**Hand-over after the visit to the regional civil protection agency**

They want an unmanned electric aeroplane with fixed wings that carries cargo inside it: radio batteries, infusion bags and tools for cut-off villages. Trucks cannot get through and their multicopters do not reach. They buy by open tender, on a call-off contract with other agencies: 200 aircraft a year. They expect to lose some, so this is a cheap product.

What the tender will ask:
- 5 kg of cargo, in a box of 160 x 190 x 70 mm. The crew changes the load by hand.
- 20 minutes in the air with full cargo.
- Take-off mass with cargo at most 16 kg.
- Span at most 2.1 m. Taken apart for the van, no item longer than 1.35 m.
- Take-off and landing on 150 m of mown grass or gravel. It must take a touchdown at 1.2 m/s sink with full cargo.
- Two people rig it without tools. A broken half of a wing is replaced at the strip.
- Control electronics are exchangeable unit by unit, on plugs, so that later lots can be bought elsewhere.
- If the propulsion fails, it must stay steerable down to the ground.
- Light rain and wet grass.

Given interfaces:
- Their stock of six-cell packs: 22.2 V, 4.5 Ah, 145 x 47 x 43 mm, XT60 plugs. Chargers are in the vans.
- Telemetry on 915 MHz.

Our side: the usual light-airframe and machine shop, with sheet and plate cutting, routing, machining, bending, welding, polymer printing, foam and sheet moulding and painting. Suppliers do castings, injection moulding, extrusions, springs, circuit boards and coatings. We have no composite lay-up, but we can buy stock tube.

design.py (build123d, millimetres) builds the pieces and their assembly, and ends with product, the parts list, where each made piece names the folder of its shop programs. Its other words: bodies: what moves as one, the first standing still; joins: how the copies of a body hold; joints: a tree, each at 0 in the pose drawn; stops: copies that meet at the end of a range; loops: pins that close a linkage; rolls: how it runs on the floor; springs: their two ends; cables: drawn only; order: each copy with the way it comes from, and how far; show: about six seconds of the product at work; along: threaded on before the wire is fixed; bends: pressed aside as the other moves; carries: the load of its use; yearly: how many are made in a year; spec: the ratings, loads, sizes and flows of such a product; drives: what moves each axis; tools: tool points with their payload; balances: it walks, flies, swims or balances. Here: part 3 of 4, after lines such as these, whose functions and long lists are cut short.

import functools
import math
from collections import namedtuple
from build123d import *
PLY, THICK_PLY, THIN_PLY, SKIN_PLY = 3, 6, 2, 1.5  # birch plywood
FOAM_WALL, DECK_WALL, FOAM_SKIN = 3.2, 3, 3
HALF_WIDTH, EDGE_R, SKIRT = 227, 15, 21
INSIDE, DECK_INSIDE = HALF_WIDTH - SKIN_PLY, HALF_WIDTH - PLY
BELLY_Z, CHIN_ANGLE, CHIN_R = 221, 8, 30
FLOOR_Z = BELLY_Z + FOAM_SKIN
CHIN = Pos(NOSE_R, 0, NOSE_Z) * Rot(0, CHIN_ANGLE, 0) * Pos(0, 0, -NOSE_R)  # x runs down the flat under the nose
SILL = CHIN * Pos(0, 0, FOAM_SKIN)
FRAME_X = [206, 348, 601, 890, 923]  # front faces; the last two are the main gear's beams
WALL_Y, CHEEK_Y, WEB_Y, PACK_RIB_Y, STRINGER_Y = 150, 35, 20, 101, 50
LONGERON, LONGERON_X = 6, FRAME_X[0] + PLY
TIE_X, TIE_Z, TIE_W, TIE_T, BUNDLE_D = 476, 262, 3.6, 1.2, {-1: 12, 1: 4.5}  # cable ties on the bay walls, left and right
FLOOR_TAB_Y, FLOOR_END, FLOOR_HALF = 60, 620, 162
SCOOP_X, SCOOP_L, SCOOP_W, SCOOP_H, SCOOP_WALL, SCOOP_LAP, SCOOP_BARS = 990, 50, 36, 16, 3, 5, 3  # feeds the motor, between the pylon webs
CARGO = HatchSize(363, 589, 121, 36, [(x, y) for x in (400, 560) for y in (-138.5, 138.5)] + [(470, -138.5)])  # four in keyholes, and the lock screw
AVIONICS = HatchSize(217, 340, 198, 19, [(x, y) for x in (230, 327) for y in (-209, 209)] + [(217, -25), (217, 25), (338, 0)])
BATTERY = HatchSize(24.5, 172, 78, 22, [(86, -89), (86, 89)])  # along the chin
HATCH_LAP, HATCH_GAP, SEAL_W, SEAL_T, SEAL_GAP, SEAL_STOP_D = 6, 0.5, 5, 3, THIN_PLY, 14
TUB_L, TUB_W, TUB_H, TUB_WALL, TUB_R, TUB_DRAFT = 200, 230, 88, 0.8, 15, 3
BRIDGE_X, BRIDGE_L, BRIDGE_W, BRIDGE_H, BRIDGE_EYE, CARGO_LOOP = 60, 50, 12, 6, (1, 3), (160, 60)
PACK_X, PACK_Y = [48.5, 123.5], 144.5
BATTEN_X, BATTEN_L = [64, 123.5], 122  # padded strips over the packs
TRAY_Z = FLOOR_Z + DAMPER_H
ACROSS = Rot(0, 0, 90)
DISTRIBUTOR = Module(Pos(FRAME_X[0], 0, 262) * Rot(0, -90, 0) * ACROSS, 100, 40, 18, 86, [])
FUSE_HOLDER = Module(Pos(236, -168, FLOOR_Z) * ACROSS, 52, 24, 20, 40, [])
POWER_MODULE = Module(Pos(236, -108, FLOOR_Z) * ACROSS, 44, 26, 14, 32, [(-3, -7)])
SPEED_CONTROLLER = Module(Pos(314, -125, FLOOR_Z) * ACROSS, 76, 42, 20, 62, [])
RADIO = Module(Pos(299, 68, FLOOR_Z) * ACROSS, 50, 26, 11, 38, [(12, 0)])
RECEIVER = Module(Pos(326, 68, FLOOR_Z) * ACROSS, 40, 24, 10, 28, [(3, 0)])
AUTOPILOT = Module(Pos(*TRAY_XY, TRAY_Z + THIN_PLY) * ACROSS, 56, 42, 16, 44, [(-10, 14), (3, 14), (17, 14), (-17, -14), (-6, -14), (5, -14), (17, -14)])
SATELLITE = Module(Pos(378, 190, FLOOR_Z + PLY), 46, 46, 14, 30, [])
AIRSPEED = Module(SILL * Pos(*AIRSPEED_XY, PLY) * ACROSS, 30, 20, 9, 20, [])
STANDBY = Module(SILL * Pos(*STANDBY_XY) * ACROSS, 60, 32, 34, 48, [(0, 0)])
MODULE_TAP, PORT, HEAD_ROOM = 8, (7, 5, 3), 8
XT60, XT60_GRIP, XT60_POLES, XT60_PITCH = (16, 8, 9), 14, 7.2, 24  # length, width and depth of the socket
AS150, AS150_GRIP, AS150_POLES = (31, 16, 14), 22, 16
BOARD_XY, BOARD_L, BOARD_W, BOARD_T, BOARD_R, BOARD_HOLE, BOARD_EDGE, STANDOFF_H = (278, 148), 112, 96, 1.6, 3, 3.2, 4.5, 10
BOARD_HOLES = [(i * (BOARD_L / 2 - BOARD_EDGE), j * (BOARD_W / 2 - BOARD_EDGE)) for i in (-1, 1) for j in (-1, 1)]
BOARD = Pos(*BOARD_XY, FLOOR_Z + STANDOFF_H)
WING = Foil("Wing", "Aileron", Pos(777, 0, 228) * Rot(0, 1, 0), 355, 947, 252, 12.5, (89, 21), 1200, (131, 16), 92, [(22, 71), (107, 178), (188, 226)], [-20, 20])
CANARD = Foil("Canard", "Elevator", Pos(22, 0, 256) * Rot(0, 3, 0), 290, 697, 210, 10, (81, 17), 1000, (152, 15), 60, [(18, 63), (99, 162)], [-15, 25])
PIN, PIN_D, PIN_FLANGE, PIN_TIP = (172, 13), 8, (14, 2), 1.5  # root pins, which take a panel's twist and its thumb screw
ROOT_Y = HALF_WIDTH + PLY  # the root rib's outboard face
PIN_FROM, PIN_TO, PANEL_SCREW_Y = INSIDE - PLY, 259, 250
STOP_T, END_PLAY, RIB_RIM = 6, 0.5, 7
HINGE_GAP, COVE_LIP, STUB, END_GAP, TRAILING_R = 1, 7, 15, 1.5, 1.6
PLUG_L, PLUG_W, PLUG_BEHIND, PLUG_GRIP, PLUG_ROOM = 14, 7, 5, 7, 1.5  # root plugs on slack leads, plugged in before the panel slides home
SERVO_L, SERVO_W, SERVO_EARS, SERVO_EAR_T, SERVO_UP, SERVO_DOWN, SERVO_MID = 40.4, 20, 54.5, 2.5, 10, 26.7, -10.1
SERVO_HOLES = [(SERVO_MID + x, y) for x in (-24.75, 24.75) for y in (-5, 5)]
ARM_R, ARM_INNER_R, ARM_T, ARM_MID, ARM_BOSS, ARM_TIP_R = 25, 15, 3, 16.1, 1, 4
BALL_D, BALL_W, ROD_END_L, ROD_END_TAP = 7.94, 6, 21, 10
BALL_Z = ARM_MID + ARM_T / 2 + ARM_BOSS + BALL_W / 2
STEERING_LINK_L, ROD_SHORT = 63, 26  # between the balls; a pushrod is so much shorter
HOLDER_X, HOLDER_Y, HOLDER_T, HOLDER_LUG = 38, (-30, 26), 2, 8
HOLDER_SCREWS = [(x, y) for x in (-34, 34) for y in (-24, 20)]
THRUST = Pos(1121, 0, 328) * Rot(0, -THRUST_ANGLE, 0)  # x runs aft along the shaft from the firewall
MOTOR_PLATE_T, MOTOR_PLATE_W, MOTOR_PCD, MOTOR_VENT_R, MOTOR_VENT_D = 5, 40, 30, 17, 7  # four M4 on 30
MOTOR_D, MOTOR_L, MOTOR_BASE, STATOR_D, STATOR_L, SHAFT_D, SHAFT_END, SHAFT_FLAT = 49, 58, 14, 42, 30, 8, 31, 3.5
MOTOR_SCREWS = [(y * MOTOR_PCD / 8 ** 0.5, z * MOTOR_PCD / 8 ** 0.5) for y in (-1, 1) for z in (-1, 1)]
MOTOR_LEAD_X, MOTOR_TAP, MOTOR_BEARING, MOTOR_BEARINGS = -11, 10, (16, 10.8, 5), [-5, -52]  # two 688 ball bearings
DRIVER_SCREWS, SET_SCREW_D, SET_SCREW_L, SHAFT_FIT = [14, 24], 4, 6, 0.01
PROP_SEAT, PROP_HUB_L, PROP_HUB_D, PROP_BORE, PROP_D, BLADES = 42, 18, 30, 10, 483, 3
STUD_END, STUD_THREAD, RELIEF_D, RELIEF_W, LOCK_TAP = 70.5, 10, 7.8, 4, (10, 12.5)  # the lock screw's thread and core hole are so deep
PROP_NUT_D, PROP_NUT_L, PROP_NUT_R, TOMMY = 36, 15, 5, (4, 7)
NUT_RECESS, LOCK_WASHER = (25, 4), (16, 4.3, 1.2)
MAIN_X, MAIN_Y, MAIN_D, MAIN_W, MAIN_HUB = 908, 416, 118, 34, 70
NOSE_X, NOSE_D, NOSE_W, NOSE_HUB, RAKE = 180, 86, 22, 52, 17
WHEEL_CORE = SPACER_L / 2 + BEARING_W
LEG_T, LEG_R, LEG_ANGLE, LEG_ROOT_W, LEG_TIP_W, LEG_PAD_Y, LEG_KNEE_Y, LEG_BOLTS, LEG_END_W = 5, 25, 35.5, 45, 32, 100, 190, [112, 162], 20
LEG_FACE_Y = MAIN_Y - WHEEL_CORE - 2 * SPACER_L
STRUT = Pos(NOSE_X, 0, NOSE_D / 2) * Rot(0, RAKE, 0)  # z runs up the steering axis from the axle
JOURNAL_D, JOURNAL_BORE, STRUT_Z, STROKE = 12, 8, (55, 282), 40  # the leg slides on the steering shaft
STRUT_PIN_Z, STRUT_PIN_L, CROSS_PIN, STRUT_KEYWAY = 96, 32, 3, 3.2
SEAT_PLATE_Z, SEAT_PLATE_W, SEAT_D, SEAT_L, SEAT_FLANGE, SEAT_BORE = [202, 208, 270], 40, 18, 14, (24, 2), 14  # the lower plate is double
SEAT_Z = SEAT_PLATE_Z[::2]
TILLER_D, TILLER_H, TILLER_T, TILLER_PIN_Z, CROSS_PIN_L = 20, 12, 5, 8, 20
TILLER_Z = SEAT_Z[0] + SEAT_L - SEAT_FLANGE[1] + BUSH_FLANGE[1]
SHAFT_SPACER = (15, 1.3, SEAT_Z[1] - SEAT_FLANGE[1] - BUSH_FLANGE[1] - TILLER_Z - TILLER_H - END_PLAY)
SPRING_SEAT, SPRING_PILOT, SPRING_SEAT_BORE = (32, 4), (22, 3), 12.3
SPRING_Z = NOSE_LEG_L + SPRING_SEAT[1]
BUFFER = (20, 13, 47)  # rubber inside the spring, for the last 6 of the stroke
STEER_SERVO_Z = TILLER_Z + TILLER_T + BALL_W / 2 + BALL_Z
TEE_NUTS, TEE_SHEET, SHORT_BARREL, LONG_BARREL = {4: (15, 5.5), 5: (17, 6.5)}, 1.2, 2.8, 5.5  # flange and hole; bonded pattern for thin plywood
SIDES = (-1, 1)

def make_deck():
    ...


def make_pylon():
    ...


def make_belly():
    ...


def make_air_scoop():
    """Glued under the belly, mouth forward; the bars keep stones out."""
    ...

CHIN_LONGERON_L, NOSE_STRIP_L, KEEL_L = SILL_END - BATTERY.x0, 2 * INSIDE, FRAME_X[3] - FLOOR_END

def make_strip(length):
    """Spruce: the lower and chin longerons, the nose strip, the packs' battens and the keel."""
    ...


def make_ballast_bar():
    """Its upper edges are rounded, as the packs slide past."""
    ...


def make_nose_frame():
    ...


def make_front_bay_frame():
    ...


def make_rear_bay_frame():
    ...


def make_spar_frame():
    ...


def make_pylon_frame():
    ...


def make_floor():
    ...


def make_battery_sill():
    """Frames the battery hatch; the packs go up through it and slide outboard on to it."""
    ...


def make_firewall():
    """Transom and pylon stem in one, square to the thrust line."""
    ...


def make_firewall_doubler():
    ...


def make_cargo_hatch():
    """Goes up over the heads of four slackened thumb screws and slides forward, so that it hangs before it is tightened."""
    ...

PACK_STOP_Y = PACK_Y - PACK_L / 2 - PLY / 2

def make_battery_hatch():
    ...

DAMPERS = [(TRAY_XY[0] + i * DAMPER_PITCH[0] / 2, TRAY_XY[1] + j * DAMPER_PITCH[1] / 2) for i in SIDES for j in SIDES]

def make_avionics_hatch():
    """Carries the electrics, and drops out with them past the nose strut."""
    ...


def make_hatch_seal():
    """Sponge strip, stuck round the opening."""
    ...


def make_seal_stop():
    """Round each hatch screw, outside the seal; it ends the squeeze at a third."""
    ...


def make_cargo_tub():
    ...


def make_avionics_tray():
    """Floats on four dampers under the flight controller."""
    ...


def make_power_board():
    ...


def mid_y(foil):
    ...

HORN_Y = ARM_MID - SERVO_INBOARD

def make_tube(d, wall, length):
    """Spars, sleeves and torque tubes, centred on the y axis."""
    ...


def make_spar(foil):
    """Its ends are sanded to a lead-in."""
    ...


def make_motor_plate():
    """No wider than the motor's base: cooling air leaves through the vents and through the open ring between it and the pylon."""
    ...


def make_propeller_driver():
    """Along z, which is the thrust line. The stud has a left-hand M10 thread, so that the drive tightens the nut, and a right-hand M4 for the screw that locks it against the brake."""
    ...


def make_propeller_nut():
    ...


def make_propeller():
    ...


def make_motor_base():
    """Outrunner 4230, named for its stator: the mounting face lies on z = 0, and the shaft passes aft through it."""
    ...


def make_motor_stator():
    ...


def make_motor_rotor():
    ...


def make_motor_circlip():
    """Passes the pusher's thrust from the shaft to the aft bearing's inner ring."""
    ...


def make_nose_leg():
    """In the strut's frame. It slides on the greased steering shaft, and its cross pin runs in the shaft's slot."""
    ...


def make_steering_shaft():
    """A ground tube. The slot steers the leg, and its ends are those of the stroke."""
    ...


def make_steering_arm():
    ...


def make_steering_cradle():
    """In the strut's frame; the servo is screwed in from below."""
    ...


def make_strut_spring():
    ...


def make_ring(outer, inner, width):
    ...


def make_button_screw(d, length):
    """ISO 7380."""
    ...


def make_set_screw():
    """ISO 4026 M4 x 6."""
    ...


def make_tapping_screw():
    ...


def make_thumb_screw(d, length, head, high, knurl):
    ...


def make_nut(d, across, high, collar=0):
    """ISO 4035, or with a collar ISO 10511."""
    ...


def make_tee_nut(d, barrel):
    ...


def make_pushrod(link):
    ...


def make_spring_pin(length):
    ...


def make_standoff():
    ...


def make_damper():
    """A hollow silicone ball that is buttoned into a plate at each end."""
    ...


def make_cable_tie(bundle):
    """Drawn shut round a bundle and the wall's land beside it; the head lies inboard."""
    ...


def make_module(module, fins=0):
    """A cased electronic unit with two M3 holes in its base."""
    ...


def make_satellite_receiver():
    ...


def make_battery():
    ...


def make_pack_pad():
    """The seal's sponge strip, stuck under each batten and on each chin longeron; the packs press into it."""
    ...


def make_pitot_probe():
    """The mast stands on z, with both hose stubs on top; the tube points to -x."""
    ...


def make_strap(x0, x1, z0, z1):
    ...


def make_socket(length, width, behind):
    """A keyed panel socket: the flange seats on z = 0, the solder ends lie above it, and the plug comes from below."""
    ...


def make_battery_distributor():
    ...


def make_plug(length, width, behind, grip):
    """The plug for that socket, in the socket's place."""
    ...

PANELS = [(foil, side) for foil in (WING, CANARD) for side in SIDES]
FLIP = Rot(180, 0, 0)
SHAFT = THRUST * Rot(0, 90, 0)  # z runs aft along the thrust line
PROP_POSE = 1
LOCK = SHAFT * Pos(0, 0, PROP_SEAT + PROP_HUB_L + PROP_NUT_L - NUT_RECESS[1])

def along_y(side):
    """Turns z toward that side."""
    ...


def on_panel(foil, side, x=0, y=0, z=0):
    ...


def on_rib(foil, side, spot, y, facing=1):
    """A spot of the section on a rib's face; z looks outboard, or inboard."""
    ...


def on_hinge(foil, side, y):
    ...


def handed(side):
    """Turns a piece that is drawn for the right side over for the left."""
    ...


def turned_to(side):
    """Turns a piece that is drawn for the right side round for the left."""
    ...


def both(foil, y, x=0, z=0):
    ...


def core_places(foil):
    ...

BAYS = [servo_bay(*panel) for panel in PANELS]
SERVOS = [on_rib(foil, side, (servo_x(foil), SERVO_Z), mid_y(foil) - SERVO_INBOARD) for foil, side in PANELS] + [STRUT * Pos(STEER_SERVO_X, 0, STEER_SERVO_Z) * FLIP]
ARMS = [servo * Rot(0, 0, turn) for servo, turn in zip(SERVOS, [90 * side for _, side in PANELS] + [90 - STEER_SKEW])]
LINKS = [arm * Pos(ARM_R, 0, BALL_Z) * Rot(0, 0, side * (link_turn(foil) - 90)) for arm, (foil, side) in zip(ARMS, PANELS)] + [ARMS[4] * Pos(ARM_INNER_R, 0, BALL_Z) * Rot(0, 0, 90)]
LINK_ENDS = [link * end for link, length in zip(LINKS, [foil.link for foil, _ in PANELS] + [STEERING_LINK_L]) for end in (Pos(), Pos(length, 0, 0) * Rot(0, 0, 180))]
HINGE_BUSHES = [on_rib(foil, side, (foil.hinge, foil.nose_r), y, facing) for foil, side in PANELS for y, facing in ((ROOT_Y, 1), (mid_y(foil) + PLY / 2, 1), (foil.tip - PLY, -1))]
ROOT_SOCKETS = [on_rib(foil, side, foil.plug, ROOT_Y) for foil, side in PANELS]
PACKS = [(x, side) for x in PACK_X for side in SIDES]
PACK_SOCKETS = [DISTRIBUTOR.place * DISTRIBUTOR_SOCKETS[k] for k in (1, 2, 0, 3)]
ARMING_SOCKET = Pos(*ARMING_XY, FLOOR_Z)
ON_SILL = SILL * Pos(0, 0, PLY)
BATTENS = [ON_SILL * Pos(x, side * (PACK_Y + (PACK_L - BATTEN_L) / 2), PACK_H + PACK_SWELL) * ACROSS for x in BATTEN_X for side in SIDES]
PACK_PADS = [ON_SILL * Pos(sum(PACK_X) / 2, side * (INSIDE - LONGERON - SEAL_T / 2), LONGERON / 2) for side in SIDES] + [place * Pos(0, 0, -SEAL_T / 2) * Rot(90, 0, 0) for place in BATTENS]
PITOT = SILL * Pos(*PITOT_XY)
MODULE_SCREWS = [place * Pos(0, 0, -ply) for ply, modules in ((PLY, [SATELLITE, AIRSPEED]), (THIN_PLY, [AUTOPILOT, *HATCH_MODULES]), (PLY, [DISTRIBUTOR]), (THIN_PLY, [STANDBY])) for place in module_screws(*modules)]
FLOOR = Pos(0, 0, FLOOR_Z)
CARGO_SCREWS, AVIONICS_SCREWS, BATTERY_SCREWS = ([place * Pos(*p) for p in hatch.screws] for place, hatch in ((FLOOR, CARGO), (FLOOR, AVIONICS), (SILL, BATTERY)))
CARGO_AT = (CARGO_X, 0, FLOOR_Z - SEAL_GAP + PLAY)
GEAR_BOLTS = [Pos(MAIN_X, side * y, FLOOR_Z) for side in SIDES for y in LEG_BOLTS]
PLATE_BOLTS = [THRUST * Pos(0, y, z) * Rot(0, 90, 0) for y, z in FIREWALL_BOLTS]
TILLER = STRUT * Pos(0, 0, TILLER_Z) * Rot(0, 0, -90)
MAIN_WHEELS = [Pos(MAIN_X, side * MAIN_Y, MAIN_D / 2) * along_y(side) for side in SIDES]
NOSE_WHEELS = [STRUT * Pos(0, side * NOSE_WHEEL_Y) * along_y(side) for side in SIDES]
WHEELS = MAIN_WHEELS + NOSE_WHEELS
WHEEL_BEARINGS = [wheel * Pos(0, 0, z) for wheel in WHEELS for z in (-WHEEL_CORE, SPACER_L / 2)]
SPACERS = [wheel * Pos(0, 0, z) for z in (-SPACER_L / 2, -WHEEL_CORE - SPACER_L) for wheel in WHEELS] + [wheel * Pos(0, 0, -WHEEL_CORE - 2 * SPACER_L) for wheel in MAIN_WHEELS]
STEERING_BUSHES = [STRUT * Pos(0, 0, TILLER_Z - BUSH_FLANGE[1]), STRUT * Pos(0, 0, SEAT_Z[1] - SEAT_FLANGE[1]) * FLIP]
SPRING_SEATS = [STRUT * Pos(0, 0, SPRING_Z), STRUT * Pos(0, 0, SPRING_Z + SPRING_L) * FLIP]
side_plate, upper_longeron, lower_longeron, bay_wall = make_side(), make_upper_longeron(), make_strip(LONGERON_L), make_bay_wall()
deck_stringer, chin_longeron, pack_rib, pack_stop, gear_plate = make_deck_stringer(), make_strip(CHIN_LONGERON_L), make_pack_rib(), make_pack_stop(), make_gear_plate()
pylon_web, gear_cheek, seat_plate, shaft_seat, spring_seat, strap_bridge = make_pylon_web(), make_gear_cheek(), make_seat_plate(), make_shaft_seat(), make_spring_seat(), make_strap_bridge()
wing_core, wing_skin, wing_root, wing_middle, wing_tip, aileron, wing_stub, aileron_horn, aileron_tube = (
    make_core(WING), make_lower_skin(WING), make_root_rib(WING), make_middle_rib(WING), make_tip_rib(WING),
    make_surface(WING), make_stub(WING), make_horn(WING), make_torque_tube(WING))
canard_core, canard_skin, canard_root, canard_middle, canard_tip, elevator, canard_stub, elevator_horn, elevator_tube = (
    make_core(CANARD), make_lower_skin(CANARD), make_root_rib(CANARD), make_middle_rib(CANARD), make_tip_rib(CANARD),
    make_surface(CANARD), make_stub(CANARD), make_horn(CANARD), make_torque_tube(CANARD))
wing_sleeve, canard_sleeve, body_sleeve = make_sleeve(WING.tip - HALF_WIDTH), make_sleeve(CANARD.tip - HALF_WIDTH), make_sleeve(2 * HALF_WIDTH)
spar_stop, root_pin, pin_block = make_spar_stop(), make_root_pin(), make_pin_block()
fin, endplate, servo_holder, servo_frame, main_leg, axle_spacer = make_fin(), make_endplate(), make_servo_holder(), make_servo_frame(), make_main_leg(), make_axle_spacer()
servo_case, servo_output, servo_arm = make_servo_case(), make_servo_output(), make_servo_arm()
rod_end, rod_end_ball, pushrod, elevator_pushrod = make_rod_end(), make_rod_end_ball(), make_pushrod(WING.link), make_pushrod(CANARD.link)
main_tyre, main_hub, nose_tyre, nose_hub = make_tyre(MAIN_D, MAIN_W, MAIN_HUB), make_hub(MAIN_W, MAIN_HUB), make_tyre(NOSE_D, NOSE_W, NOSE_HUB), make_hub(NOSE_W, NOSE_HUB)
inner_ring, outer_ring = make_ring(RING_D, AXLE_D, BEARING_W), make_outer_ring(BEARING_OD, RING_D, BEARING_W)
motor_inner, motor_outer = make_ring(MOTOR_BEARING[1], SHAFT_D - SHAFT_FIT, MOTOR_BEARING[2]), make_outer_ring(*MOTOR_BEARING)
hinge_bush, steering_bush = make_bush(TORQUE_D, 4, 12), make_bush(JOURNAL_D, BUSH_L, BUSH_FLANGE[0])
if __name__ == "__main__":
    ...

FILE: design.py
    pack, pack_batten, pack_pad, damper, standoff, seal_stop = make_battery(), make_strip(BATTEN_L), make_pack_pad(), make_damper(), make_standoff(), make_seal_stop()
    pack_plug = make_plug(*XT60, XT60_GRIP)
    root_socket, root_plug = make_socket(PLUG_L, PLUG_W, PLUG_BEHIND), make_plug(PLUG_L, PLUG_W, PLUG_BEHIND, PLUG_GRIP)
    m3x6, m3x8, m3x10, m3x16, m4x8, m4x10, m4x12, m5x12, m6x45 = (make_button_screw(*size) for size in ((3, 6), (3, 8), (3, 10), (3, 16), (4, 8), (4, 10), (4, 12), (5, 12), (6, 45)))
    set_screw, tapping_screw = make_set_screw(), make_tapping_screw()
    short_tee_m4, tee_m4, tee_m5 = make_tee_nut(4, SHORT_BARREL), make_tee_nut(4, LONG_BARREL), make_tee_nut(5, LONG_BARREL)
    panel_screw, cargo_screw, battery_screw = make_thumb_screw(4, 16, 16, 9.5, 3.5), make_thumb_screw(4, 10, 16, 3.5, 3.5), make_thumb_screw(4, 8, 16, 3.5, 3.5)
    jam_nut, lock_nut, axle_nut = make_nut(3, 5.5, 1.5), make_nut(3, 5.5, 2.4, 1.6), make_nut(6, 10, 5.2, 1.8)

    assembly = Compound(children=[
        Pos() * make_deck(),  # Deck-1
        Pos() * make_pylon(),  # Pylon-1
        Pos() * make_belly(),  # Belly-1
        *[Pos(0, side * (INSIDE + SKIN_PLY / 2)) * side_plate for side in SIDES],  # Side
        *[Pos(0, side * (INSIDE - PLY / 2)) * upper_longeron for side in SIDES],  # Upper longeron
        *[Pos(LONGERON_X, side * (INSIDE - LONGERON / 2), FLOOR_Z + LONGERON / 2) * lower_longeron for side in SIDES],  # Lower longeron
        *[Pos(0, side * STRINGER_Y) * deck_stringer for side in SIDES],  # Deck stringer
        Pos(FLOOR_END, 0, FLOOR_Z + LONGERON / 2) * make_strip(KEEL_L),  # Keel-1
        Pos(FRAME_X[0], 0) * make_nose_frame(),  # Nose frame-1
        Pos(FRAME_X[1], 0) * make_front_bay_frame(),  # Front bay frame-1
        Pos(FRAME_X[2], 0) * make_rear_bay_frame(),  # Rear bay frame-1
        Pos(FRAME_X[3], 0) * make_spar_frame(),  # Spar frame-1
        Pos(FRAME_X[4], 0) * make_pylon_frame(),  # Pylon frame-1
        *[Pos(0, side * WALL_Y) * bay_wall for side in SIDES],  # Bay wall
        *[Pos(0, side * WEB_Y) * pylon_web for side in SIDES],  # Pylon web
        THRUST * make_firewall(),  # Firewall-1
        THRUST * Pos(-PLY, 0, 0) * make_firewall_doubler(),  # Firewall doubler-1
        FLOOR * make_floor(),  # Floor-1
        *[FLOOR * Pos(MAIN_X, 0, z) * turned_to(side) * gear_plate for z in (0, PLY) for side in SIDES],  # Gear plate
        Pos(SCOOP_X, 0, BELLY_Z) * make_air_scoop(),  # Air scoop-1
        SILL * make_battery_sill(),  # Battery sill-1
        *[Pos(0, side * PACK_RIB_Y) * pack_rib for side in SIDES],  # Pack rib
        ON_SILL * Pos(BATTERY.x0 - LONGERON / 2, -INSIDE, LONGERON / 2) * ACROSS * make_strip(NOSE_STRIP_L),  # Nose strip-1
        ON_SILL * Pos(BATTERY.x0 - LONGERON / 2, 0, LONGERON) * ACROSS * make_ballast_bar(),  # Ballast bar-1
        *[ON_SILL * Pos(BATTERY.x0, side * (INSIDE - LONGERON / 2), LONGERON / 2) * chin_longeron for side in SIDES],  # Chin longeron
        *[place * Pos(-BATTEN_L / 2, 0, LONGERON / 2) * pack_batten for place in BATTENS],  # Pack batten
        *[place * pack_pad for place in PACK_PADS],  # Pack pad
        on_panel(WING, 1, WING.spar[0], 0, WING.spar[1]) * body_sleeve,  # Body wing sleeve-1
        on_panel(CANARD, 1, CANARD.spar[0], 0, CANARD.spar[1]) * body_sleeve,  # Body canard sleeve-1
        *[on_rib(foil, side, PIN, PIN_FROM) * root_pin for foil, side in PANELS],  # Root pin

        FLOOR * Pos(0, 0, -SEAL_GAP - PLY) * make_cargo_hatch(),  # Cargo hatch-1
        FLOOR * Pos(0, 0, -SEAL_T) * make_hatch_seal(),  # Hatch seal-1
        Pos(*CARGO_AT) * make_cargo_tub(),  # Cargo tub-1
        *[place * Pos(0, 0, -SEAL_GAP) * seal_stop for place in CARGO_SCREWS],  # Seal stop
        *[Pos(*CARGO_AT) * Pos(side * BRIDGE_X, 0, TUB_WALL) * strap_bridge for side in SIDES],  # Strap bridge
        Pos(*CARGO_AT) * Pos(0, 0, TUB_WALL + BRIDGE_EYE[1]) * make_strap(-CARGO_LOOP[0] / 2, CARGO_LOOP[0] / 2, 0, CARGO_LOOP[1]),  # Cargo strap-1
        FLOOR * Pos(0, 0, -THIN_PLY) * make_avionics_hatch(),  # Avionics hatch-1
        SILL * Pos(0, 0, -THIN_PLY) * make_battery_hatch(),  # Battery hatch-1
        *[SILL * Pos(0, side * PACK_STOP_Y) * pack_stop for side in SIDES],  # Pack stop
        *[place * Pos(0, 0, -SEAL_GAP - PLY) * FLIP * cargo_screw for place in CARGO_SCREWS],  # Cargo thumb screw
        *[place * Pos(0, 0, -THIN_PLY) * FLIP * battery_screw for place in BATTERY_SCREWS],  # Battery thumb screw
        *[place * Pos(0, 0, -THIN_PLY) * FLIP * m4x8 for place in AVIONICS_SCREWS],  # Hatch screw, nylon patch
        *[place * Pos(0, 0, PLY) * short_tee_m4 for place in BATTERY_SCREWS + CARGO_SCREWS + AVIONICS_SCREWS],  # Hatch tee nut

        on_panel(WING, 1, WING.spar[0], 0, WING.spar[1]) * make_spar(WING),  # Wing spar-1
        on_panel(CANARD, 1, CANARD.spar[0], 0, CANARD.spar[1]) * make_spar(CANARD),  # Canard spar-1
        *[place * wing_core for place in core_places(WING)],  # Wing core
        *[on_panel(WING, side, 0, mid_y(WING), FOAM_SKIN / 2) * handed(side) * wing_skin for side in SIDES],  # Wing lower skin
        *[place * wing_root for place in both(WING, HALF_WIDTH + PLY / 2)],  # Wing root rib
        *[place * wing_middle for place in both(WING, mid_y(WING))],  # Wing middle rib
        *[place * wing_tip for place in both(WING, WING.tip - PLY / 2)],  # Wing tip rib
        *[place * wing_sleeve for place in both(WING, mid_y(WING), *WING.spar)],  # Wing sleeve
        *[place * spar_stop for place in both(WING, (WING.spar_l + STOP_T) / 2 + END_PLAY, *WING.spar)],  # Wing spar stop
        *[on_hinge(WING, side, ROOT_Y + STUB / 2) * wing_stub for side in SIDES],  # Wing stub
        *[on_hinge(WING, side, mid_y(WING)) * handed(side) * aileron for side in SIDES],  # Aileron
        *[on_hinge(WING, side, mid_y(WING) + HORN_Y) * aileron_horn for side in SIDES],  # Aileron horn
        *[on_hinge(WING, side, mid_y(WING)) * aileron_tube for side in SIDES],  # Aileron torque tube
        *[Pos(0, side * (WING.tip + SKIN_PLY / 2)) * fin for side in SIDES],  # Fin
        *[place * canard_core for place in core_places(CANARD)],  # Canard core
        *[on_panel(CANARD, side, 0, mid_y(CANARD), FOAM_SKIN / 2) * handed(side) * canard_skin for side in SIDES],  # Canard lower skin
        *[place * canard_root for place in both(CANARD, HALF_WIDTH + PLY / 2)],  # Canard root rib
        *[place * canard_middle for place in both(CANARD, mid_y(CANARD))],  # Canard middle rib
        *[place * canard_tip for place in both(CANARD, CANARD.tip - PLY / 2)],  # Canard tip rib
        *[place * canard_sleeve for place in both(CANARD, mid_y(CANARD), *CANARD.spar)],  # Canard sleeve
        *[place * spar_stop for place in both(CANARD, (CANARD.spar_l + STOP_T) / 2 + END_PLAY, *CANARD.spar)],  # Canard spar stop
        *[on_hinge(CANARD, side, ROOT_Y + STUB / 2) * canard_stub for side in SIDES],  # Canard stub
        *[on_hinge(CANARD, side, mid_y(CANARD)) * handed(side) * elevator for side in SIDES],  # Elevator
        *[on_hinge(CANARD, side, mid_y(CANARD) + HORN_Y) * elevator_horn for side in SIDES],  # Elevator horn
        *[on_hinge(CANARD, side, mid_y(CANARD)) * elevator_tube for side in SIDES],  # Elevator torque tube
        *[Pos(0, side * (CANARD.tip + SKIN_PLY / 2)) * endplate for side in SIDES],  # Endplate
        *[on_panel(foil, side, PIN[0], ROOT_Y) * turned_to(side) * pin_block for foil, side in PANELS],  # Pin block
        *[place * hinge_bush for place in HINGE_BUSHES],  # Hinge bush
        *[on_panel(foil, side, PIN[0], PANEL_SCREW_Y) * FLIP * panel_screw for foil, side in PANELS],  # Panel thumb screw
        *[place * root_socket for place in ROOT_SOCKETS],  # Root socket
        *[place * root_plug for place in ROOT_SOCKETS],  # Root plug

        *[place * servo_holder for place in BAYS],  # Servo holder
        *[place * Pos(0, 0, FOAM_SKIN) * servo_frame for place in BAYS],  # Servo frame
        *[place * Pos(x, y, FOAM_SKIN - HOLDER_T) * FLIP * tapping_screw for place in BAYS for x, y in HOLDER_SCREWS],  # Holder screw
        *[place * Pos(x, y, SERVO_EAR_T) * tapping_screw for place in SERVOS for x, y in SERVO_HOLES],  # Servo screw
        *[place * servo_case for place in SERVOS],  # Servo case
        *[place * servo_output for place in ARMS],  # Servo output
        *[place * servo_arm for place in ARMS],  # Servo arm
        *[place * rod_end for place in LINK_ENDS],  # Rod end
        *[place * rod_end_ball for place in LINK_ENDS],  # Rod end ball
        *[place * Pos(ROD_END_L, 0, 0) * Rot(0, 90, 0) * jam_nut for place in LINK_ENDS],  # Jam nut
        *[place * Pos(ROD_SHORT / 2, 0, 0) * Rot(0, -90, 0) * pushrod for place in LINKS[:2]],  # Pushrod
        *[place * Pos(ROD_SHORT / 2, 0, 0) * Rot(0, -90, 0) * elevator_pushrod for place in LINKS[2:4]],  # Elevator pushrod
        LINKS[4] * Pos(ROD_SHORT / 2, 0, 0) * Rot(0, -90, 0) * make_pushrod(STEERING_LINK_L),  # Steering pushrod-1
        *[place * Pos(0, 0, BALL_W / 2) * m3x10 for place in LINKS + [LINK_ENDS[-1] * FLIP]],  # Link screw, thread lock
        *[place * Pos(0, 0, BALL_W / 2) * m3x16 for place in LINK_ENDS[1:8:2]],  # Horn screw
        *[place * Pos(0, 0, -BALL_W / 2 - ARM_T - 2 * ARM_BOSS) * FLIP * lock_nut for place in LINK_ENDS[1:8:2]],  # Horn nut

        THRUST * make_motor_plate(),  # Motor plate-1
        SHAFT * make_motor_base(),  # Motor base-1
        SHAFT * make_motor_stator(),  # Motor stator-1
        SHAFT * make_motor_rotor(),  # Motor rotor-1
        *[SHAFT * Pos(0, 0, z) * motor_outer for z in MOTOR_BEARINGS],  # Motor bearing outer ring
        *[SHAFT * Pos(0, 0, z) * motor_inner for z in MOTOR_BEARINGS],  # Motor bearing inner ring
        SHAFT * make_motor_circlip(),  # Motor circlip-1
        *[SHAFT * Pos(x, y, MOTOR_PLATE_T) * m4x12 for x, y in MOTOR_SCREWS],  # Motor screw, thread lock
        *[place * Pos(0, 0, MOTOR_PLATE_T) * m4x12 for place in PLATE_BOLTS],  # Firewall screw, thread lock
        *[place * Pos(0, 0, -THICK_PLY) * FLIP * tee_m4 for place in PLATE_BOLTS],  # Firewall tee nut

        SHAFT * make_propeller_driver(),  # Propeller driver-1
        *[SHAFT * Pos(0, SHAFT_FLAT + SET_SCREW_L, z) * along_y(1) * set_screw for z in DRIVER_SCREWS],  # Driver set screw, thread lock
        THRUST * Pos(PROP_SEAT + PROP_HUB_L / 2, 0, 0) * Rot(PROP_POSE, 0, 0) * make_propeller(),  # Propeller-1
        SHAFT * Pos(0, 0, PROP_SEAT + PROP_HUB_L) * make_propeller_nut(),  # Propeller nut-1
        LOCK * make_ring(*LOCK_WASHER),  # Propeller lock washer-1
        LOCK * Pos(0, 0, LOCK_WASHER[2]) * m4x10,  # Propeller lock screw, thread lock-1

        *[Pos(MAIN_X, side * LEG_PAD_Y, FLOOR_Z) * turned_to(side) * main_leg for side in SIDES],  # Main leg
        *[place * Pos(0, 0, -LEG_T) * FLIP * m5x12 for place in GEAR_BOLTS],  # Gear bolt, thread lock
        *[place * Pos(0, 0, THICK_PLY) * tee_m5 for place in GEAR_BOLTS],  # Gear tee nut
        *[place * main_tyre for place in MAIN_WHEELS],  # Main tyre
        *[place * main_hub for place in MAIN_WHEELS],  # Main hub
        *[place * nose_tyre for place in NOSE_WHEELS],  # Nose tyre
        *[place * nose_hub for place in NOSE_WHEELS],  # Nose hub
        *[place * outer_ring for place in WHEEL_BEARINGS],  # Wheel bearing outer ring
        *[place * inner_ring for place in WHEEL_BEARINGS],  # Wheel bearing inner ring
        *[place * axle_spacer for place in SPACERS],  # Axle spacer
        *[place * Pos(0, 0, WHEEL_CORE) * m6x45 for place in MAIN_WHEELS],  # Main axle bolt
        NOSE_WHEELS[0] * Pos(0, 0, WHEEL_CORE) * make_button_screw(6, 70),  # Nose axle bolt-1
        *[place * axle_nut for place in [wheel * Pos(0, 0, LEG_FACE_Y - LEG_T - MAIN_Y) * FLIP for wheel in MAIN_WHEELS] + [NOSE_WHEELS[1] * Pos(0, 0, WHEEL_CORE)]],  # Axle nut
        STRUT * make_nose_leg(),  # Nose leg-1
        STRUT * make_steering_shaft(),  # Steering shaft-1
        TILLER * make_steering_arm(),  # Steering arm-1
        TILLER * Pos(0, 0, TILLER_PIN_Z) * along_y(1) * make_spring_pin(CROSS_PIN_L),  # Spring pin-1
        STRUT * Pos(0, 0, STRUT_PIN_Z) * Rot(0, 90, 0) * make_spring_pin(STRUT_PIN_L),  # Strut pin-1
        STRUT * Pos(0, 0, TILLER_Z + TILLER_H + SHAFT_SPACER[2] / 2) * Rot(90, 0, 0) * make_tube(*SHAFT_SPACER),  # Shaft spacer-1
        *[place * spring_seat for place in SPRING_SEATS],  # Spring seat
        SPRING_SEATS[0] * Pos(0, 0, SPRING_PILOT[1]) * make_ring(*BUFFER),  # Strut buffer-1
        STRUT * Pos(0, 0, SPRING_Z) * make_strut_spring(),  # Strut spring-1
        *[Pos(0, side * CHEEK_Y) * gear_cheek for side in SIDES],  # Gear cheek
        *[STRUT * Pos(0, 0, z) * seat_plate for z in SEAT_PLATE_Z],  # Seat plate
        *[STRUT * Pos(0, 0, z) * shaft_seat for z in SEAT_Z],  # Shaft seat
        *[place * steering_bush for place in STEERING_BUSHES],  # Steering bush
        STRUT * Pos(0, 0, STEER_SERVO_Z) * make_steering_cradle(),  # Steering cradle-1

        *[ON_SILL * Pos(x, side * PACK_Y) * pack for x, side in PACKS],  # Battery
        DISTRIBUTOR.place * make_battery_distributor(),  # Battery distributor-1
        ARMING_SOCKET * make_socket(*AS150),  # Power socket-1
        *[place * pack_plug for place in PACK_SOCKETS],  # Battery plug
        ARMING_SOCKET * make_plug(*AS150, AS150_GRIP),  # Arming plug-1
        Pos(0, 0, TRAY_Z) * make_avionics_tray(),  # Avionics tray-1
        *[Pos(x, y, FLOOR_Z) * damper for x, y in DAMPERS],  # Damper
        FUSE_HOLDER.place * make_module(FUSE_HOLDER),  # Main fuse-1
        POWER_MODULE.place * make_module(POWER_MODULE),  # Current sensor-1
        SPEED_CONTROLLER.place * make_module(SPEED_CONTROLLER, 8),  # Speed controller-1
        AUTOPILOT.place * make_module(AUTOPILOT),  # Flight controller-1
        RECEIVER.place * make_module(RECEIVER),  # Receiver-1
        RADIO.place * make_module(RADIO),  # Telemetry radio-1
        SATELLITE.place * make_satellite_receiver(),  # Satellite receiver-1
        AIRSPEED.place * make_module(AIRSPEED),  # Airspeed sensor-1
        STANDBY.place * make_module(STANDBY),  # Standby battery-1
        PITOT * make_pitot_probe(),  # Pitot port-1
        BOARD * make_power_board(),  # Power board-1
        *[BOARD * Pos(x, y, -STANDOFF_H) * standoff for x, y in BOARD_HOLES],  # Standoff
        *[BOARD * Pos(x, y) * end * m3x6 for end in (Pos(0, 0, -STANDOFF_H - THIN_PLY) * FLIP, Pos(0, 0, BOARD_T)) for x, y in BOARD_HOLES],  # Board screw, nylon patch
        *[place * FLIP * m3x8 for place in MODULE_SCREWS],  # Module screw, nylon patch
        Pos(TIE_X, -WALL_Y, TIE_Z) * Rot(0, 0, 180) * make_cable_tie(BUNDLE_D[-1]),  # Motor lead tie-1
        Pos(TIE_X, WALL_Y, TIE_Z) * make_cable_tie(BUNDLE_D[1]),  # Servo lead tie-1
    ])


# ======== Product

def copies(name, *numbers):
    return [f"{name}-{k}" for k in numbers]


def share(name, k, each):
    """The copies that belong to the k-th of several like units, counted from 0."""
    return copies(name, *range(k * each + 1, (k + 1) * each + 1))


def point(place, x=0, y=0, z=0):
    return [round(v, 3) for v in (place * Pos(x, y, z)).position]


def way(place, x=0, y=0, z=0):
    return [round(v, 6) for v in (place * Pos(x, y, z)).position - place.position]


def made(names, material, finish):
    return {name: {"folder": name.lower().replace(" ", "_"), "material": material, "finish": finish} for name in names.split(", ")}


def bought(what, material, finish, grams, *threads, **more):
    return {"bought": what, "material": material, "finish": finish, "grams": grams, **({"threads": list(threads)} if threads else {}), **more}


def thread(d, start, end, male=False):
    return {"male": male, "d": d, "pitch": {3: 0.5, 4: 0.7, 5: 0.8, 10: 1.5}[d], "from": list(start), "to": list(end)}


def tee_nut(d, barrel, grams):
    return bought(f"round-base tee nut M{d} x {barrel + TEE_SHEET:.0f}, for bonding, steel", "mild steel", "zinc steel", grams, thread(d, (0, 0, -barrel), (0, 0, TEE_SHEET)))


def electronics(what, module, grams, material="ABS", finish="black plastic"):
    return bought(what, material, finish, grams, *[thread(3, (side * module.pitch / 2, 0, 0), (side * module.pitch / 2, 0, MODULE_TAP)) for side in SIDES])


def joined(how, first, others):
    return [[a, b, how] for a in first for b in others]


def paired(how, first, others):
    return [[a, b, how] for a, b in zip(first, others)]


def put(names, side=None, travel=40):
    return {"put": [names] if isinstance(names, str) else names, **({"from": list(side), "travel": travel} if side else {})}


def group(name, *steps):
    return {"group": name, "steps": list(steps)}


GREY, DARK_GREY = "#85837a paint", "#66645e paint"
MOTOR = "brushless outrunner motor 4230, 280 KV, 22.2 V, 60 A, 90 A peak, shaft 8"
SERVO = "digital servo 40 x 20, metal gears and potentiometer, 6 V, 2.6 A, 2 N m, with aluminium arm tapped at 15 and 25 mm"
ROD_END = "rod end with M3 female shank and 3 mm ball bore, 2.4 kN"
MAIN_WHEEL, NOSE_WHEEL = (f"model aircraft wheel {d} x {w}, foam-filled rubber tyre, for two 686 bearings" for d, w in ((MAIN_D, MAIN_W), (NOSE_D, NOSE_W)))

PIECES = {
    **made("Deck, Pylon, Belly, Wing core, Canard core, Wing lower skin, Canard lower skin, Aileron, Elevator, Wing stub, Canard stub", "foam", "#85837a plastic"),
    **made("Wing spar stop", "foam", "dark grey plastic"),
    **made("Side, Firewall, Cargo hatch, Battery hatch, Avionics hatch, Wing root rib, Wing middle rib, Wing tip rib, Canard root rib, Canard middle rib, Canard tip rib", "plywood", GREY),
    **made("Fin, Endplate", "plywood", DARK_GREY),
    **made("Nose frame, Front bay frame, Rear bay frame, Spar frame, Pylon frame, Bay wall, Upper longeron, Floor, Gear plate, Pylon web, "
           "Deck stringer, Battery sill, Pack rib, Pack stop, Avionics tray, Gear cheek, Seat plate, Firewall doubler, Seal stop", "plywood", "birch"),
    **made("Lower longeron, Chin longeron, Nose strip, Pack batten, Keel", "spruce", "spruce"),
    **made("Body wing sleeve, Wing sleeve, Canard sleeve", "phenolic laminate", "brown plastic"),
    **made("Cargo tub", "ABS", "light grey plastic"),
    **made("Servo holder, Servo frame, Aileron horn, Elevator horn, Steering cradle, Strap bridge, Pin block, Air scoop", "PA12", "grey plastic"),
    **made("Spring seat", "acetal (POM)", "black plastic"),
    **made("Aileron torque tube, Elevator torque tube, Shaft seat, Shaft spacer, Steering arm, Axle spacer, Root pin", "aluminium 6061-T6", "aluminium"),
    **made("Motor plate, Propeller driver, Propeller nut", "aluminium 6061-T6", "#6e6e69 anodised"),
    **made("Nose leg", "aluminium 6061-T6", "#5e5d59 anodised"),
    **made("Main leg", "aluminium 7075-T6", "#242422 paint"),
    **made("Steering shaft", "alloy steel 42CrMo4", "nickel"),
    **made("Ballast bar", "mild steel", DARK_GREY),
    **made("Strut spring", "spring steel", "spring steel"),
    **made("Power board", "FR4", "green plastic"),
    **{f"{foil.name} spar": bought(f"carbon fibre tube 20 x 18 x {foil.spar_l}", "carbon fibre", "black plastic", grams) for foil, grams in ((WING, 111), (CANARD, 93))},
    "Motor base": bought(MOTOR, "aluminium 7075", "black anodised", 76, *[thread(4, (*p, 0), (*p, -MOTOR_TAP)) for p in MOTOR_SCREWS]),
    "Motor stator": bought(MOTOR, "copper on silicon steel", "copper", 184),
    "Motor rotor": bought(MOTOR, "steel and magnets", "grey anodised", 140),
    "Motor bearing outer ring": bought(MOTOR, "bearing steel", "steel", 2.6),
    "Motor bearing inner ring": bought(MOTOR, "bearing steel", "steel", 1.4),
    "Motor circlip": bought(MOTOR, "spring steel", "blackened spring steel", 0.24),
    "Propeller": bought("three-blade pusher propeller 19 x 10 inch, carbon fibre, bore 10", "carbon fibre", "#454541 plastic", 125),
    "Servo case": bought(SERVO, "pa6, glass-filled", "black plastic", 58.8),
    "Servo output": bought(SERVO, "brass", "brass", 1.2),
    "Servo arm": bought(SERVO, "aluminium", "black anodised", 3, *[thread(3, (r, 0, BALL_Z - BALL_W / 2), (r, 0, ARM_MID - ARM_T / 2)) for r in (ARM_R, ARM_INNER_R)]),
    "Rod end": bought(ROD_END, "zinc steel", "zinc steel", 4.5, thread(3, (ROD_END_L, 0, 0), (ROD_END_L - ROD_END_TAP, 0, 0))),
    "Rod end ball": bought(ROD_END, "bearing steel", "chrome", 1.5),
    "Main tyre": bought(MAIN_WHEEL, "rubber", "#39352e rubber", 85),
    "Main hub": bought(MAIN_WHEEL, "PA6", "#4e4d49 plastic", 45),
    "Nose tyre": bought(NOSE_WHEEL, "rubber", "#39352e rubber", 32),
    "Nose hub": bought(NOSE_WHEEL, "PA6", "#4e4d49 plastic", 20),
    "Wheel bearing outer ring": {"bought": "BEARING 686"},
    "Wheel bearing inner ring": {"bought": "BEARING 686"},
    "Hinge bush": bought("flanged plain bush 6 x 8 x 4, flange 12, plastic", "filled pa6 with solid lubricant", "dark grey plastic", 0.22),
    "Steering bush": bought("flanged plain bush 12 x 14 x 12, flange 20, plastic", "filled pa6 with solid lubricant", "dark grey plastic", 0.95),
    **{name: bought(f"slotted spring pin ISO 8752 3 x {length}, heavy duty, 6.32 kN", "spring steel", "oiled spring steel", grams, flexible=True)
       for name, length, grams in (("Spring pin", CROSS_PIN_L, 0.66), ("Strut pin", STRUT_PIN_L, 1.06))},
    "Strut buffer": bought(f"polyurethane spring tube {BUFFER[0]} x {BUFFER[1]} x {BUFFER[2]}, 90 shore A", "polyurethane rubber", "black rubber", 11),
    "Propeller lock washer": bought("penny washer 4.3 x 16 x 1.2, steel", "mild steel", "blackened steel", 1.8),
    **{name: bought("self-adhesive EPDM foam strip 5 x 3, soft, closed cell", "EPDM foam", "black rubber", grams) for name, grams in (("Hatch seal", 2), ("Pack pad", 0.3))},
    "Battery": bought("lithium polymer battery pack 6S, 22.2 V, 4.5 Ah, 25C, with balance lead", "lithium polymer", "blue plastic", 660),
    "Battery distributor": electronics("fused parallel board in its case: four XT60 sockets with a 40 A fuse each, 120 A outlet, and an auxiliary outlet with a 7.5 A fuse", DISTRIBUTOR, 85, "PA6"),
    "Cargo strap": bought("hook-and-loop strap 20 x 600", "nylon webbing", "black fabric", 10, flexible=True),
    **{name: bought("cable tie 3.6 x 140, nylon, 180 N", "pa66", "black plastic", 0.71, flexible=True) for name in ("Motor lead tie", "Servo lead tie")},
    "Main fuse": electronics("bolt-down fuse 100 A, 32 V, in its covered holder", FUSE_HOLDER, 30, "PA6"),
    "Power socket": bought("AS150U panel socket, 70 A, 150 A peak", "PA6", "black plastic", 16),
    "Battery plug": bought("XT60 plug, 30 A, 60 A peak", "PA6", "yellow plastic", 3.5),
    "Arming plug": bought("AS150U anti-spark arming loop plug, 70 A, 150 A peak", "PA6", "red plastic", 20),
    "Root socket": bought("keyed panel socket, 3 poles, 5 A", "PA6", "green plastic", 1.5),
    "Root plug": bought("keyed cable plug with latch, 3 poles, 5 A", "PA6", "green plastic", 1.5),
    "Speed controller": electronics("brushless speed controller 6S, 100 A, 120 A peak, with brake and storage capacitors", SPEED_CONTROLLER, 105, "aluminium", "black anodised"),
    "Current sensor": electronics("power module with current and voltage sensor, 200 A", POWER_MODULE, 28),
    "Flight controller": electronics("flight controller 5 V with inertial unit and barometer", AUTOPILOT, 40),
    "Receiver": electronics("radio control receiver 2.4 GHz, 5 V, internal aerial", RECEIVER, 12),
    "Telemetry radio": electronics("telemetry radio 915 MHz, 5 V, internal aerial", RADIO, 20),
    "Satellite receiver": electronics("satellite receiver with compass, 5 V", SATELLITE, 30),
    "Airspeed sensor": electronics("digital airspeed sensor, 5 V", AIRSPEED, 6),
    "Standby battery": electronics("lithium polymer battery 4S, 14.8 V, 0.45 Ah, 45C, in its case with a socket", STANDBY, 75, "lithium polymer", "blue plastic"),
    "Pitot port": bought("pitot-static probe 4 x 60 on its mast, with two hose stubs", "aluminium", "#85837a anodised", 5),
    "Damper": bought("silicone damping ball 10 x 9, for 5 mm holes, 1.5 N/mm", "silicone rubber, 30 shore a", "blue rubber", 0.7),
    "Standoff": bought("brass standoff M3 x 10, tapped through", "brass", "brass", 1.76, thread(3, (0, 0, 0), (0, 0, STANDOFF_H))),
    "Panel thumb screw": bought("aluminium knurled thumb screw M4 x 16, high, head 16 x 9.5, with nylon patch", "aluminium 7075", "black anodised", 3.2, thread(4, (0, 0, 0), (0, 0, -16), True)),
    **{name: bought(f"aluminium knurled thumb screw M4 x {length}, low, head 16 x 3.5, with nylon patch", "aluminium 7075", "black anodised", 2.2, thread(4, (0, 0, 0), (0, 0, -length), True))
       for name, length in (("Cargo thumb screw", 10), ("Battery thumb screw", 8))},
    "Hatch tee nut": tee_nut(4, SHORT_BARREL, 1.8), "Firewall tee nut": tee_nut(4, LONG_BARREL, 2), "Gear tee nut": tee_nut(5, LONG_BARREL, 2.5),
    **{name: {"bought": size} for size, names in {
        "ISO7380 M3x6": ["Board screw, nylon patch"], "ISO7380 M3x8": ["Module screw, nylon patch"], "ISO7380 M3x10": ["Link screw, thread lock"], "ISO7380 M3x16": ["Horn screw"],
        "ISO7380 M4x8": ["Hatch screw, nylon patch"], "ISO7380 M4x10": ["Propeller lock screw, thread lock"], "ISO7380 M4x12": ["Motor screw, thread lock", "Firewall screw, thread lock"],
        "ISO7380 M5x12": ["Gear bolt, thread lock"], "ISO4026 M4x6": ["Driver set screw, thread lock"], "TAPPING 2.9x9.5": ["Holder screw", "Servo screw"],
        f"ROD M3x{WING.link - ROD_SHORT}": ["Pushrod"], f"ROD M3x{CANARD.link - ROD_SHORT}": ["Elevator pushrod"], f"ROD M3x{STEERING_LINK_L - ROD_SHORT}": ["Steering pushrod"],
        "ISO4035 M3": ["Jam nut"], "ISO10511 M3": ["Horn nut"]}.items() for name in names},
    **{name: {"bought": size, "finish": "blackened steel"} for name, size in (("Main axle bolt", "ISO7380 M6x45"), ("Nose axle bolt", "ISO7380 M6x70"), ("Axle nut", "ISO7040 M6"))},
}
PIECES["Canard spar stop"], PIECES["Body canard sleeve"] = PIECES["Wing spar stop"], PIECES["Body wing sleeve"]
PIECES["Propeller driver"]["threads"] = [thread(PROP_BORE, (0, 0, STUD_END), (0, 0, STUD_END - STUD_THREAD), True) | {"hand": "left"}, thread(4, (0, 0, STUD_END), (0, 0, STUD_END - LOCK_TAP[0]))]
PIECES["Root pin"]["threads"] = [thread(4, *[(0, side * PIN_D / 2, PANEL_SCREW_Y - PIN_FROM) for side in SIDES])]
PIECES["Propeller nut"]["threads"] = [thread(PROP_BORE, (0, 0, 0), (0, 0, PROP_NUT_L - NUT_RECESS[1])) | {"hand": "left"}]

HANDS = {-1: "left", 1: "right"}
SURFACES = [f"{HANDS[side]} {foil.surface.lower()}" for foil, side in PANELS]
CONTROLS = SURFACES + ["steering"]
PUSHRODS = copies("Pushrod", 1, 2) + copies("Elevator pushrod", 1, 2) + ["Steering pushrod-1"]
WHEEL_NAMES = [f"{HANDS[side]} {axle} wheel" for axle in ("main", "nose") for side in SIDES]
TYRES, HUBS = (copies(f"Main {part}", 1, 2) + copies(f"Nose {part}", 1, 2) for part in ("tyre", "hub"))
FRAMES = ["Nose frame-1", "Front bay frame-1", "Rear bay frame-1", "Spar frame-1", "Pylon frame-1"]
WALLS, BODY_SIDES, CHEEKS, WEBS, PACK_RIBS, STRINGERS, RAILS, LONGERONS, CHIN_LONGERONS = (
    copies(name, 1, 2) for name in ("Bay wall", "Side", "Gear cheek", "Pylon web", "Pack rib", "Deck stringer", "Upper longeron", "Lower longeron", "Chin longeron"))
GEAR_PLATES = share("Gear plate", 0, 4)  # the lower layers, then the upper
BODY_SLEEVES = ["Body wing sleeve-1", "Body canard sleeve-1"]
FLOOR_NUTS = copies("Hatch tee nut", *range(3, 3 + len(CARGO.screws + AVIONICS.screws)))
SEAL_STOPS, SEAT_PLATES, PACK_BATTENS = share("Seal stop", 0, len(CARGO.screws)), copies("Seat plate", 1, 2, 3), share("Pack batten", 0, 4)
TIES = ["Motor lead tie-1", "Servo lead tie-1"]
MOTOR_PARTS = ["Motor base-1", "Motor stator-1", "Motor rotor-1", *copies("Motor bearing outer ring", 1, 2), *copies("Motor bearing inner ring", 1, 2), "Motor circlip-1"]
ABOVE, BELOW, AHEAD, BEHIND, LEFT, RIGHT = (0, 0, 1), (0, 0, -1), (-1, 0, 0), (1, 0, 0), (0, -1, 0), (0, 1, 0)
STRUT_UP, STRUT_DOWN, STRUT_AHEAD, THRUST_AFT, CHIN_UP, CHIN_DOWN = way(STRUT, z=1), way(STRUT, z=-1), way(STRUT, x=-1), way(THRUST, x=1), way(CHIN, z=1), way(CHIN, z=-1)


def panel_parts(k):
    """The names of the k-th panel's own copies."""
    foil, j = PANELS[k][0], k % 2
    own = {part: f"{foil.name} {part}-{j + 1}" for part in ("root rib", "middle rib", "tip rib", "sleeve", "spar stop", "stub", "lower skin")}
    own |= {part: f"{foil.surface} {part}".strip() + f"-{j + 1}" for part in ("", "horn", "torque tube")}
    own |= {"surface": own.pop(""), "cores": share(f"{foil.name} core", j, 2), "bushes": share("Hinge bush", k, 3)}
    return own | {"plate": f"{'Fin' if foil is WING else 'Endplate'}-{j + 1}"}


def panel_joins(k):
    p = panel_parts(k)
    ribs = [p["root rib"], p["middle rib"], p["tip rib"]]
    return [
        *joined("glue", [p["sleeve"]], ribs + p["cores"] + [p["spar stop"]]), *paired("glue", p["cores"], ribs), *paired("glue", p["cores"], ribs[1:]),
        *joined("glue", [p["lower skin"]], p["cores"] + [p["middle rib"], f"Servo frame-{k + 1}"]), *paired("glue", p["bushes"], ribs),
        *joined("glue", [p["root rib"]], [p["stub"], f"Pin block-{k + 1}", f"Root socket-{k + 1}"]), [p["plate"], p["tip rib"], "glue"],
        *joined("glue", [f"Root pin-{k + 1}"], [BODY_SIDES[k % 2], RAILS[k % 2]]),
        *joined("glue", [p["torque tube"]], [p["surface"], p["horn"]]), [p["horn"], p["surface"], "glue"], [f"Root plug-{k + 1}", f"Root socket-{k + 1}", "press"]]


def servo_parts(k):
    return [f"Servo {part}-{k + 1}" for part in ("case", "output", "arm")]


def link_steps(k):
    along, back = way(LINKS[k], x=1), way(LINKS[k], x=-1)
    (end_1, end_2), (ball_1, ball_2), (nut_1, nut_2) = (share(name, k, 2) for name in ("Rod end", "Rod end ball", "Jam nut"))
    return group(f"{CONTROLS[k]} link", put(PUSHRODS[k]), put(nut_1, back, 15), put(nut_2, along, 15), put([end_1, ball_1], back, 15), put([end_2, ball_2], along, 15))


def panel_steps(k):
    (foil, side), p, name = PANELS[k], panel_parts(k), SURFACES[k]
    out, inward, down, up = (0, side, 0), (0, -side, 0), way(foil.place, z=-1), way(foil.place, z=1)
    span = foil.tip - HALF_WIDTH + 10
    return [
        group(f"{name} middle rib", put(p["middle rib"]), put(p["bushes"][1], out, 10)),
        group(f"{name} tip rib", put(p["tip rib"]), put(p["bushes"][2], inward, 10)),
        group(f"{name} skin", put(p["lower skin"]), put(f"Servo frame-{k + 1}", up, 15)),
        group(name, put(p["torque tube"]), put(p["horn"], inward, span / 2), put(f"@{name} middle rib", out, span / 2),
              put(p["surface"], way(on_hinge(foil, side, 0), x=1), 50)),  # bonded on the bench, with the groove open and the bush in sight
        group(f"{name} servo", put(f"Servo holder-{k + 1}"), put(servo_parts(k), up), put(share("Servo screw", k, 4), out, 12)),
        link_steps(k),
        group(f"{name} panel",
              put(p["root rib"]), put([p["bushes"][0], f"Pin block-{k + 1}", f"Root socket-{k + 1}", p["sleeve"]], out, 15), put(f"Root plug-{k + 1}", inward, 15),
              put(p["cores"][0], out, span), put(p["stub"], out, 20), put(f"@{name}", out, span), put(p["cores"][1], out, span), put(f"@{name} tip rib", out, 15),
              put(p["spar stop"], out, span), put(f"@{name} skin", down, 20),
              put(p["plate"], out, 15), put(f"@{name} servo", down), put(share("Holder screw", k, 4), down, 12),
              put(f"@{name} link", down, 20), put([f"Link screw, thread lock-{k + 1}", f"Horn screw-{k + 1}"], out, 18), put(f"Horn nut-{k + 1}", inward, 8)),
        put(f"@{name} panel", out, foil.spar_l / 2 - HALF_WIDTH + 10),
        put(f"Panel thumb screw-{k + 1}", down, 20)]


def wheel_steps(k):
    out = (0, SIDES[k % 2], 0)
    inward = (0, -out[1], 0)
    (outer_1, outer_2), (inner_1, inner_2) = (share(f"Wheel bearing {ring} ring", k, 2) for ring in ("outer", "inner"))
    return group(WHEEL_NAMES[k], put([HUBS[k], TYRES[k]]), put([outer_1, inner_1], inward, 20), put(f"Axle spacer-{k + 1}", out, 25), put([outer_2, inner_2], out, 20))


def main_gear_steps(k):
    inward = (0, -SIDES[k], 0)
    return [wheel_steps(k),
            group(f"{HANDS[SIDES[k]]} main gear", put(f"Main axle bolt-{k + 1}"), put(f"@{WHEEL_NAMES[k]}", inward, 50), put(f"Axle spacer-{k + 5}", inward), put(f"Axle spacer-{k + 9}", inward),
                  put(f"Main leg-{k + 1}", inward), put(f"Axle nut-{k + 1}", inward, 12)),
            put(f"@{HANDS[SIDES[k]]} main gear", BELOW), put(share("Gear bolt, thread lock", k, 2), BELOW, 15)]


BODIES = {
    "airframe": [],
    "propeller": ["Motor rotor-1", *copies("Motor bearing inner ring", 1, 2), "Motor circlip-1", "Propeller driver-1", *copies("Driver set screw, thread lock", 1, 2), "Propeller-1", "Propeller nut-1",
                  "Propeller lock washer-1", "Propeller lock screw, thread lock-1"],
    "nose gear": ["Steering shaft-1", "Steering arm-1", "Spring pin-1", "Shaft spacer-1", "Spring seat-2", "Link screw, thread lock-6", "Rod end ball-10"],
    "nose leg": ["Nose leg-1", "Strut pin-1", "Spring seat-1", "Strut buffer-1", "Nose axle bolt-1", "Axle nut-3", *copies("Axle spacer", 3, 4, 7, 8), *share("Wheel bearing inner ring", 1, 4)],
    **{name: [TYRES[k], HUBS[k], *share("Wheel bearing outer ring", k, 2)] for k, name in enumerate(WHEEL_NAMES)},
    **{name: [*[panel_parts(k)[part] for part in ("surface", "horn", "torque tube")], f"Horn screw-{k + 1}", f"Horn nut-{k + 1}", f"Rod end ball-{2 * k + 2}"] for k, name in enumerate(SURFACES)},
    **{f"{name} arm": [*servo_parts(k)[1:], f"Link screw, thread lock-{k + 1}", f"Rod end ball-{2 * k + 1}"] for k, name in enumerate(CONTROLS)},
    **{f"{name} link": [PUSHRODS[k], *share("Rod end", k, 2), *share("Jam nut", k, 2)] for k, name in enumerate(CONTROLS)},
}

JOINS = [
    *joined("glue", WALLS, FRAMES + BODY_SLEEVES + ["Floor-1", "Battery sill-1", "Firewall-1", "Deck-1", "Belly-1"]), *paired("glue", WALLS, GEAR_PLATES[2:]),
    *joined("glue", BODY_SIDES, FRAMES + BODY_SLEEVES + ["Battery sill-1", "Deck-1", "Belly-1"]), *joined("glue", RAILS, BODY_SLEEVES),
    *[join for strips in (RAILS, LONGERONS, CHIN_LONGERONS) for join in paired("glue", BODY_SIDES, strips)],
    *joined("glue", ["Deck-1"], FRAMES + RAILS + STRINGERS + PACK_RIBS + ["Pylon-1"]), *joined("glue", STRINGERS, FRAMES[1:4]),
    *joined("glue", ["Belly-1"], ["Floor-1", "Battery sill-1", "Keel-1", "Air scoop-1", *GEAR_PLATES[:2], *LONGERONS, *WEBS]), ["Keel-1", FRAMES[3], "glue"],
    *joined("glue", ["Floor-1"], FRAMES[:3] + CHEEKS + LONGERONS), *joined("glue", GEAR_PLATES, FRAMES[3:]), *paired("glue", GEAR_PLATES, GEAR_PLATES[2:]),
    *joined("glue", ["Battery sill-1"], PACK_RIBS + CHIN_LONGERONS + ["Nose strip-1", "Pitot port-1"]), *joined("glue", PACK_RIBS, BODY_SLEEVES[1:]),
    *paired("glue", CHIN_LONGERONS + PACK_BATTENS, share("Pack pad", 0, 6)), *paired("glue", PACK_BATTENS, 2 * PACK_RIBS), *paired("glue", PACK_BATTENS, 2 * WALLS),
    *joined("glue", ["Battery hatch-1"], copies("Pack stop", 1, 2)), ["Nose strip-1", "Ballast bar-1", "glue"],
    *joined("glue", CHEEKS, FRAMES[:2] + SEAT_PLATES + ["Steering cradle-1"]),
    *joined("glue", WEBS, [FRAMES[4], "Firewall-1", "Firewall doubler-1"]),
    *paired("glue", copies("Shaft seat", 1, 1, 2), SEAT_PLATES), [*SEAT_PLATES[:2], "glue"],
    *paired("press", copies("Steering bush", 1, 2), copies("Shaft seat", 1, 2)),  # bushes and spring pins are sold oversize, and drawn as fitted
    ["Strut pin-1", "Nose leg-1", "press"], *joined("press", ["Spring pin-1"], ["Steering arm-1", "Steering shaft-1"]),
    *[[ring, HUBS[k], "press"] for k in range(4) for ring in share("Wheel bearing outer ring", k, 2)],
    ["Power socket-1", "Avionics hatch-1", "glue"],
    ["Arming plug-1", "Power socket-1", "press"], *joined("press", share("Battery plug", 0, 4), ["Battery distributor-1"]),  # plugged in by hand and held by their sprung contacts
    *joined("linked", ["Cargo strap-1"], copies("Strap bridge", 1, 2)), *paired("tie", TIES, WALLS),
    *joined("snap", share("Damper", 0, 4), ["Avionics hatch-1", "Avionics tray-1"]),  # their soft heads are pulled through the holes
    *joined("glue", ["Floor-1"], FLOOR_NUTS + SEAL_STOPS), *joined("glue", ["Battery sill-1"], copies("Hatch tee nut", 1, 2)),
    *[[GEAR_PLATES[k + 2], nut, "glue"] for k in range(2) for nut in share("Gear tee nut", k, 2)], *joined("glue", ["Firewall doubler-1"], ["Firewall-1", *share("Firewall tee nut", 0, 4)]),
    *joined("glue", ["Cargo tub-1"], ["Cargo hatch-1", *copies("Strap bridge", 1, 2)]), ["Hatch seal-1", "Floor-1", "glue"],
    *[join for k in range(4) for join in panel_joins(k)],
]

SPAN_AXIS = [0, 1, 0]
LINK_AXES = 4 * [SPAN_AXIS] + [STRUT_UP]
JOINTS = [
    {"name": "propeller", "type": "hinge", "on": "airframe", "moves": "propeller", "at": point(THRUST, PROP_SEAT), "axis": way(THRUST, x=-1)},
    *[{"name": name, "type": "hinge", "on": "airframe", "moves": name, "at": point(on_hinge(foil, side, mid_y(foil))), "axis": SPAN_AXIS, "range": foil.travel} for name, (foil, side) in zip(SURFACES, PANELS)],
    {"name": "steering", "type": "hinge", "on": "airframe", "moves": "nose gear", "at": point(STRUT, z=TILLER_Z), "axis": STRUT_UP, "range": [-30, 30]},
    {"name": "nose strut", "type": "slide", "on": "nose gear", "moves": "nose leg", "at": point(STRUT, z=STRUT_PIN_Z), "axis": STRUT_UP, "range": [0, STROKE]},
    *[{"name": f"{name} servo", "type": "hinge", "on": "airframe", "moves": f"{name} arm", "at": point(arm, z=ARM_MID), "axis": axis} for name, arm, axis in zip(CONTROLS, ARMS, LINK_AXES)],
    *[{"name": f"{name} link", "type": "hinge", "on": f"{name} arm", "moves": f"{name} link", "at": point(link), "axis": axis} for name, link, axis in zip(CONTROLS, LINKS, LINK_AXES)],  # ball joints that work in one plane
    *[{"name": name, "type": "hinge", "on": "nose leg" if "nose" in name else "airframe", "moves": name, "at": point(wheel), "axis": SPAN_AXIS} for name, wheel in zip(WHEEL_NAMES, WHEELS)],
]

ORDER = [
    group("seat 1", put(SEAT_PLATES[0]), put(SEAT_PLATES[1], STRUT_UP, 10), put("Shaft seat-1", STRUT_DOWN, 15), put("Steering bush-1", STRUT_UP, 15)),
    group("seat 2", put(SEAT_PLATES[2]), put("Shaft seat-2", STRUT_DOWN, 15), put("Steering bush-2", STRUT_DOWN, 15)),
    link_steps(4),
    group("nose frame", put(FRAMES[0]), put("Battery distributor-1", AHEAD, 10), put(copies("Module screw, nylon patch", 17, 18), BEHIND, 12)),
